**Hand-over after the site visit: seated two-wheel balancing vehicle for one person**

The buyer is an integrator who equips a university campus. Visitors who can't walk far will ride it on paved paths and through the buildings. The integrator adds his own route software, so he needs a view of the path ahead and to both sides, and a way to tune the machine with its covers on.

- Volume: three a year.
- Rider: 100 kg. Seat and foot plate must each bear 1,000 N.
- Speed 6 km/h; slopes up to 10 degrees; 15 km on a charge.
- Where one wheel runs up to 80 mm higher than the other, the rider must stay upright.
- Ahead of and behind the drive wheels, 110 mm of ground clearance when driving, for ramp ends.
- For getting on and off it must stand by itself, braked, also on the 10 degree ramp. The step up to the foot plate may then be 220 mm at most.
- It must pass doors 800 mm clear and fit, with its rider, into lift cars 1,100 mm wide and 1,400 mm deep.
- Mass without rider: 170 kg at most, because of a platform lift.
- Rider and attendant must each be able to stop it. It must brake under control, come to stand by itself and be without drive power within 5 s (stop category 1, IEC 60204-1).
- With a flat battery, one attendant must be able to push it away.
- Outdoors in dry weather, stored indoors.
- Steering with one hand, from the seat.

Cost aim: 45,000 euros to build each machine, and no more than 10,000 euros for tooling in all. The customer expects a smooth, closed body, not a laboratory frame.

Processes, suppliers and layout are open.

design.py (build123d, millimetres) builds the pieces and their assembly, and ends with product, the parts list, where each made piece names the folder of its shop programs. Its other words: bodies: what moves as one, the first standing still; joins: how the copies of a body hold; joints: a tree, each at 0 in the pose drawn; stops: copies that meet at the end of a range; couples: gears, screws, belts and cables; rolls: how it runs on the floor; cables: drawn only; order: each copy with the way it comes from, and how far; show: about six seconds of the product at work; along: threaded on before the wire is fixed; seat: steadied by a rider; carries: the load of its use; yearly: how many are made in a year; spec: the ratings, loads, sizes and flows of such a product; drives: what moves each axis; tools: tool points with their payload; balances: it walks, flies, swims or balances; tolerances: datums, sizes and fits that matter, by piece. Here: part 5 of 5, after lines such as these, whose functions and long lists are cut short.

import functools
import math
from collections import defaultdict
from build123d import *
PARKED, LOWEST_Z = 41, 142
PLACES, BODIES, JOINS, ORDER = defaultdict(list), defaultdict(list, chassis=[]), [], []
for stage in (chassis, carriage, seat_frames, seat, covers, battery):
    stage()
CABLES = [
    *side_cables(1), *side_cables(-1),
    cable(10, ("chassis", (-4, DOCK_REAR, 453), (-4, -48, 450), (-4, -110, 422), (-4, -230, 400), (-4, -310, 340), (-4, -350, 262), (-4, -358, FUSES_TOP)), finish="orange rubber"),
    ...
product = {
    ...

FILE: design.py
    # 48 V from the battery through its dock, the disconnect and the 50 A fuse to the energy reserve and the contactor (6 mm2); from there through a fuse each to the
    # two drives of each side (40 A, 4 mm2), the brake resistor (40 A, 4 mm2) and the seat's drive (15 A, 1.5 mm2): orange silicone cable, drives of 20 A and 45 A peak.
    # Loaded, 10 degrees uphill at 6 km/h take 18 A. Downhill, within the controller's speed limit, they return less than 400 W, and a hard stop 2150 W: the resistor bears 600 W, and 2240 W at the peak.
    # 24 V, 4 A from the converter, which takes 48 V from the reserve through the 5 A fuse (0.75 mm2): to the control board (3 A fuse), and from there to drive logic,
    # inertial units and safety relay, and through fuses of their own to the seat (2 A) and to the limit switches, the thermal switch and the battery's input (0.5 A).
    # 5 V, 0.5 A and 3.3 V on the control board; each drive gives 5 V to its Hall sensors and encoders, and chops 48 V to 24 V, 0.83 A for its brake.
    # Each wheel and arm motor: phases and Hall sensors by a 7 mm cable; brake, its release switch and encoder board by a 5 mm cable, to its drive on the side plate.
    # The arm's absolute encoder goes to the drives by a 4.5 mm cable; the seat servo, its brake and its encoder to the drive on the carriage.
    # Control board: CAN, 24 V and the enable line to all five drives; CAN to both inertial units; both limit switches; the resistor's thermal switch; the contactor's coil.
    # Its seat cable carries 24 V, CAN, enable and the lamp's output to the terminals of the computer, where stick, park switch, display, scanner, key switch, lamp,
    # receiver and the service lead (CAN and serial port, for tuning) end. The charge socket goes to the battery's fused charge port (2.5 mm2).
    # Stop, category 1 of IEC 60204-1: the two contacts of the button and of the receiver lie in two pulse-tested channels, which run in a red cable of their own to
    # the safety relay. It tells the controller at once, which brakes while balancing (up to 1.6 s), brings the seat forward and kneels (1.4 s). After 4 s the relay takes
    # away the drives' enable and the contactor's coil, whatever the controller does, and the brakes close. The contactor's mirror contact reports back to it.
    # A hot resistor, a lost battery or a blown main fuse parks it in the same way: that takes 1.2 kJ, and the reserve gives 2.6 kJ from 42 V to 30 V.
    # The key turns the battery on; the control board then holds it on until the robot is parked, so turning the key off only asks it to park.
    # For service, the disconnect behind the skirt's strip parts both battery and reserve from all else.
    # Each run is drawn as one cable with all its cores, without its plugs and ties
    "cables": CABLES,
    "order": ORDER,
    "tolerances": {"together": [["Seat frame", "Carriage"]]},  # screwed together and reamed before anodising, and kept as a set
    "show": [{"move": {"roll": 400, "seat": 60, "stick.tilt": -15}, "seconds": 1.5},
             {"move": {"roll": 800, "right arm": 22, "seat": 0}, "seconds": 1.2},
             {"move": {"roll": 1200, "right arm": 0, "stick.tilt": 0}, "seconds": 1.2},
             {"move": {"seat": 130}, "seconds": 1},
             {"move": {"right arm": PARKED, "left arm": PARKED}, "seconds": 1.5}],
    "spec": {"size": [660, None, None], "grams": 150000, "volts": 48,
             "loads": [{"on": "Foot plate-1", "newtons": 1000}]},
}
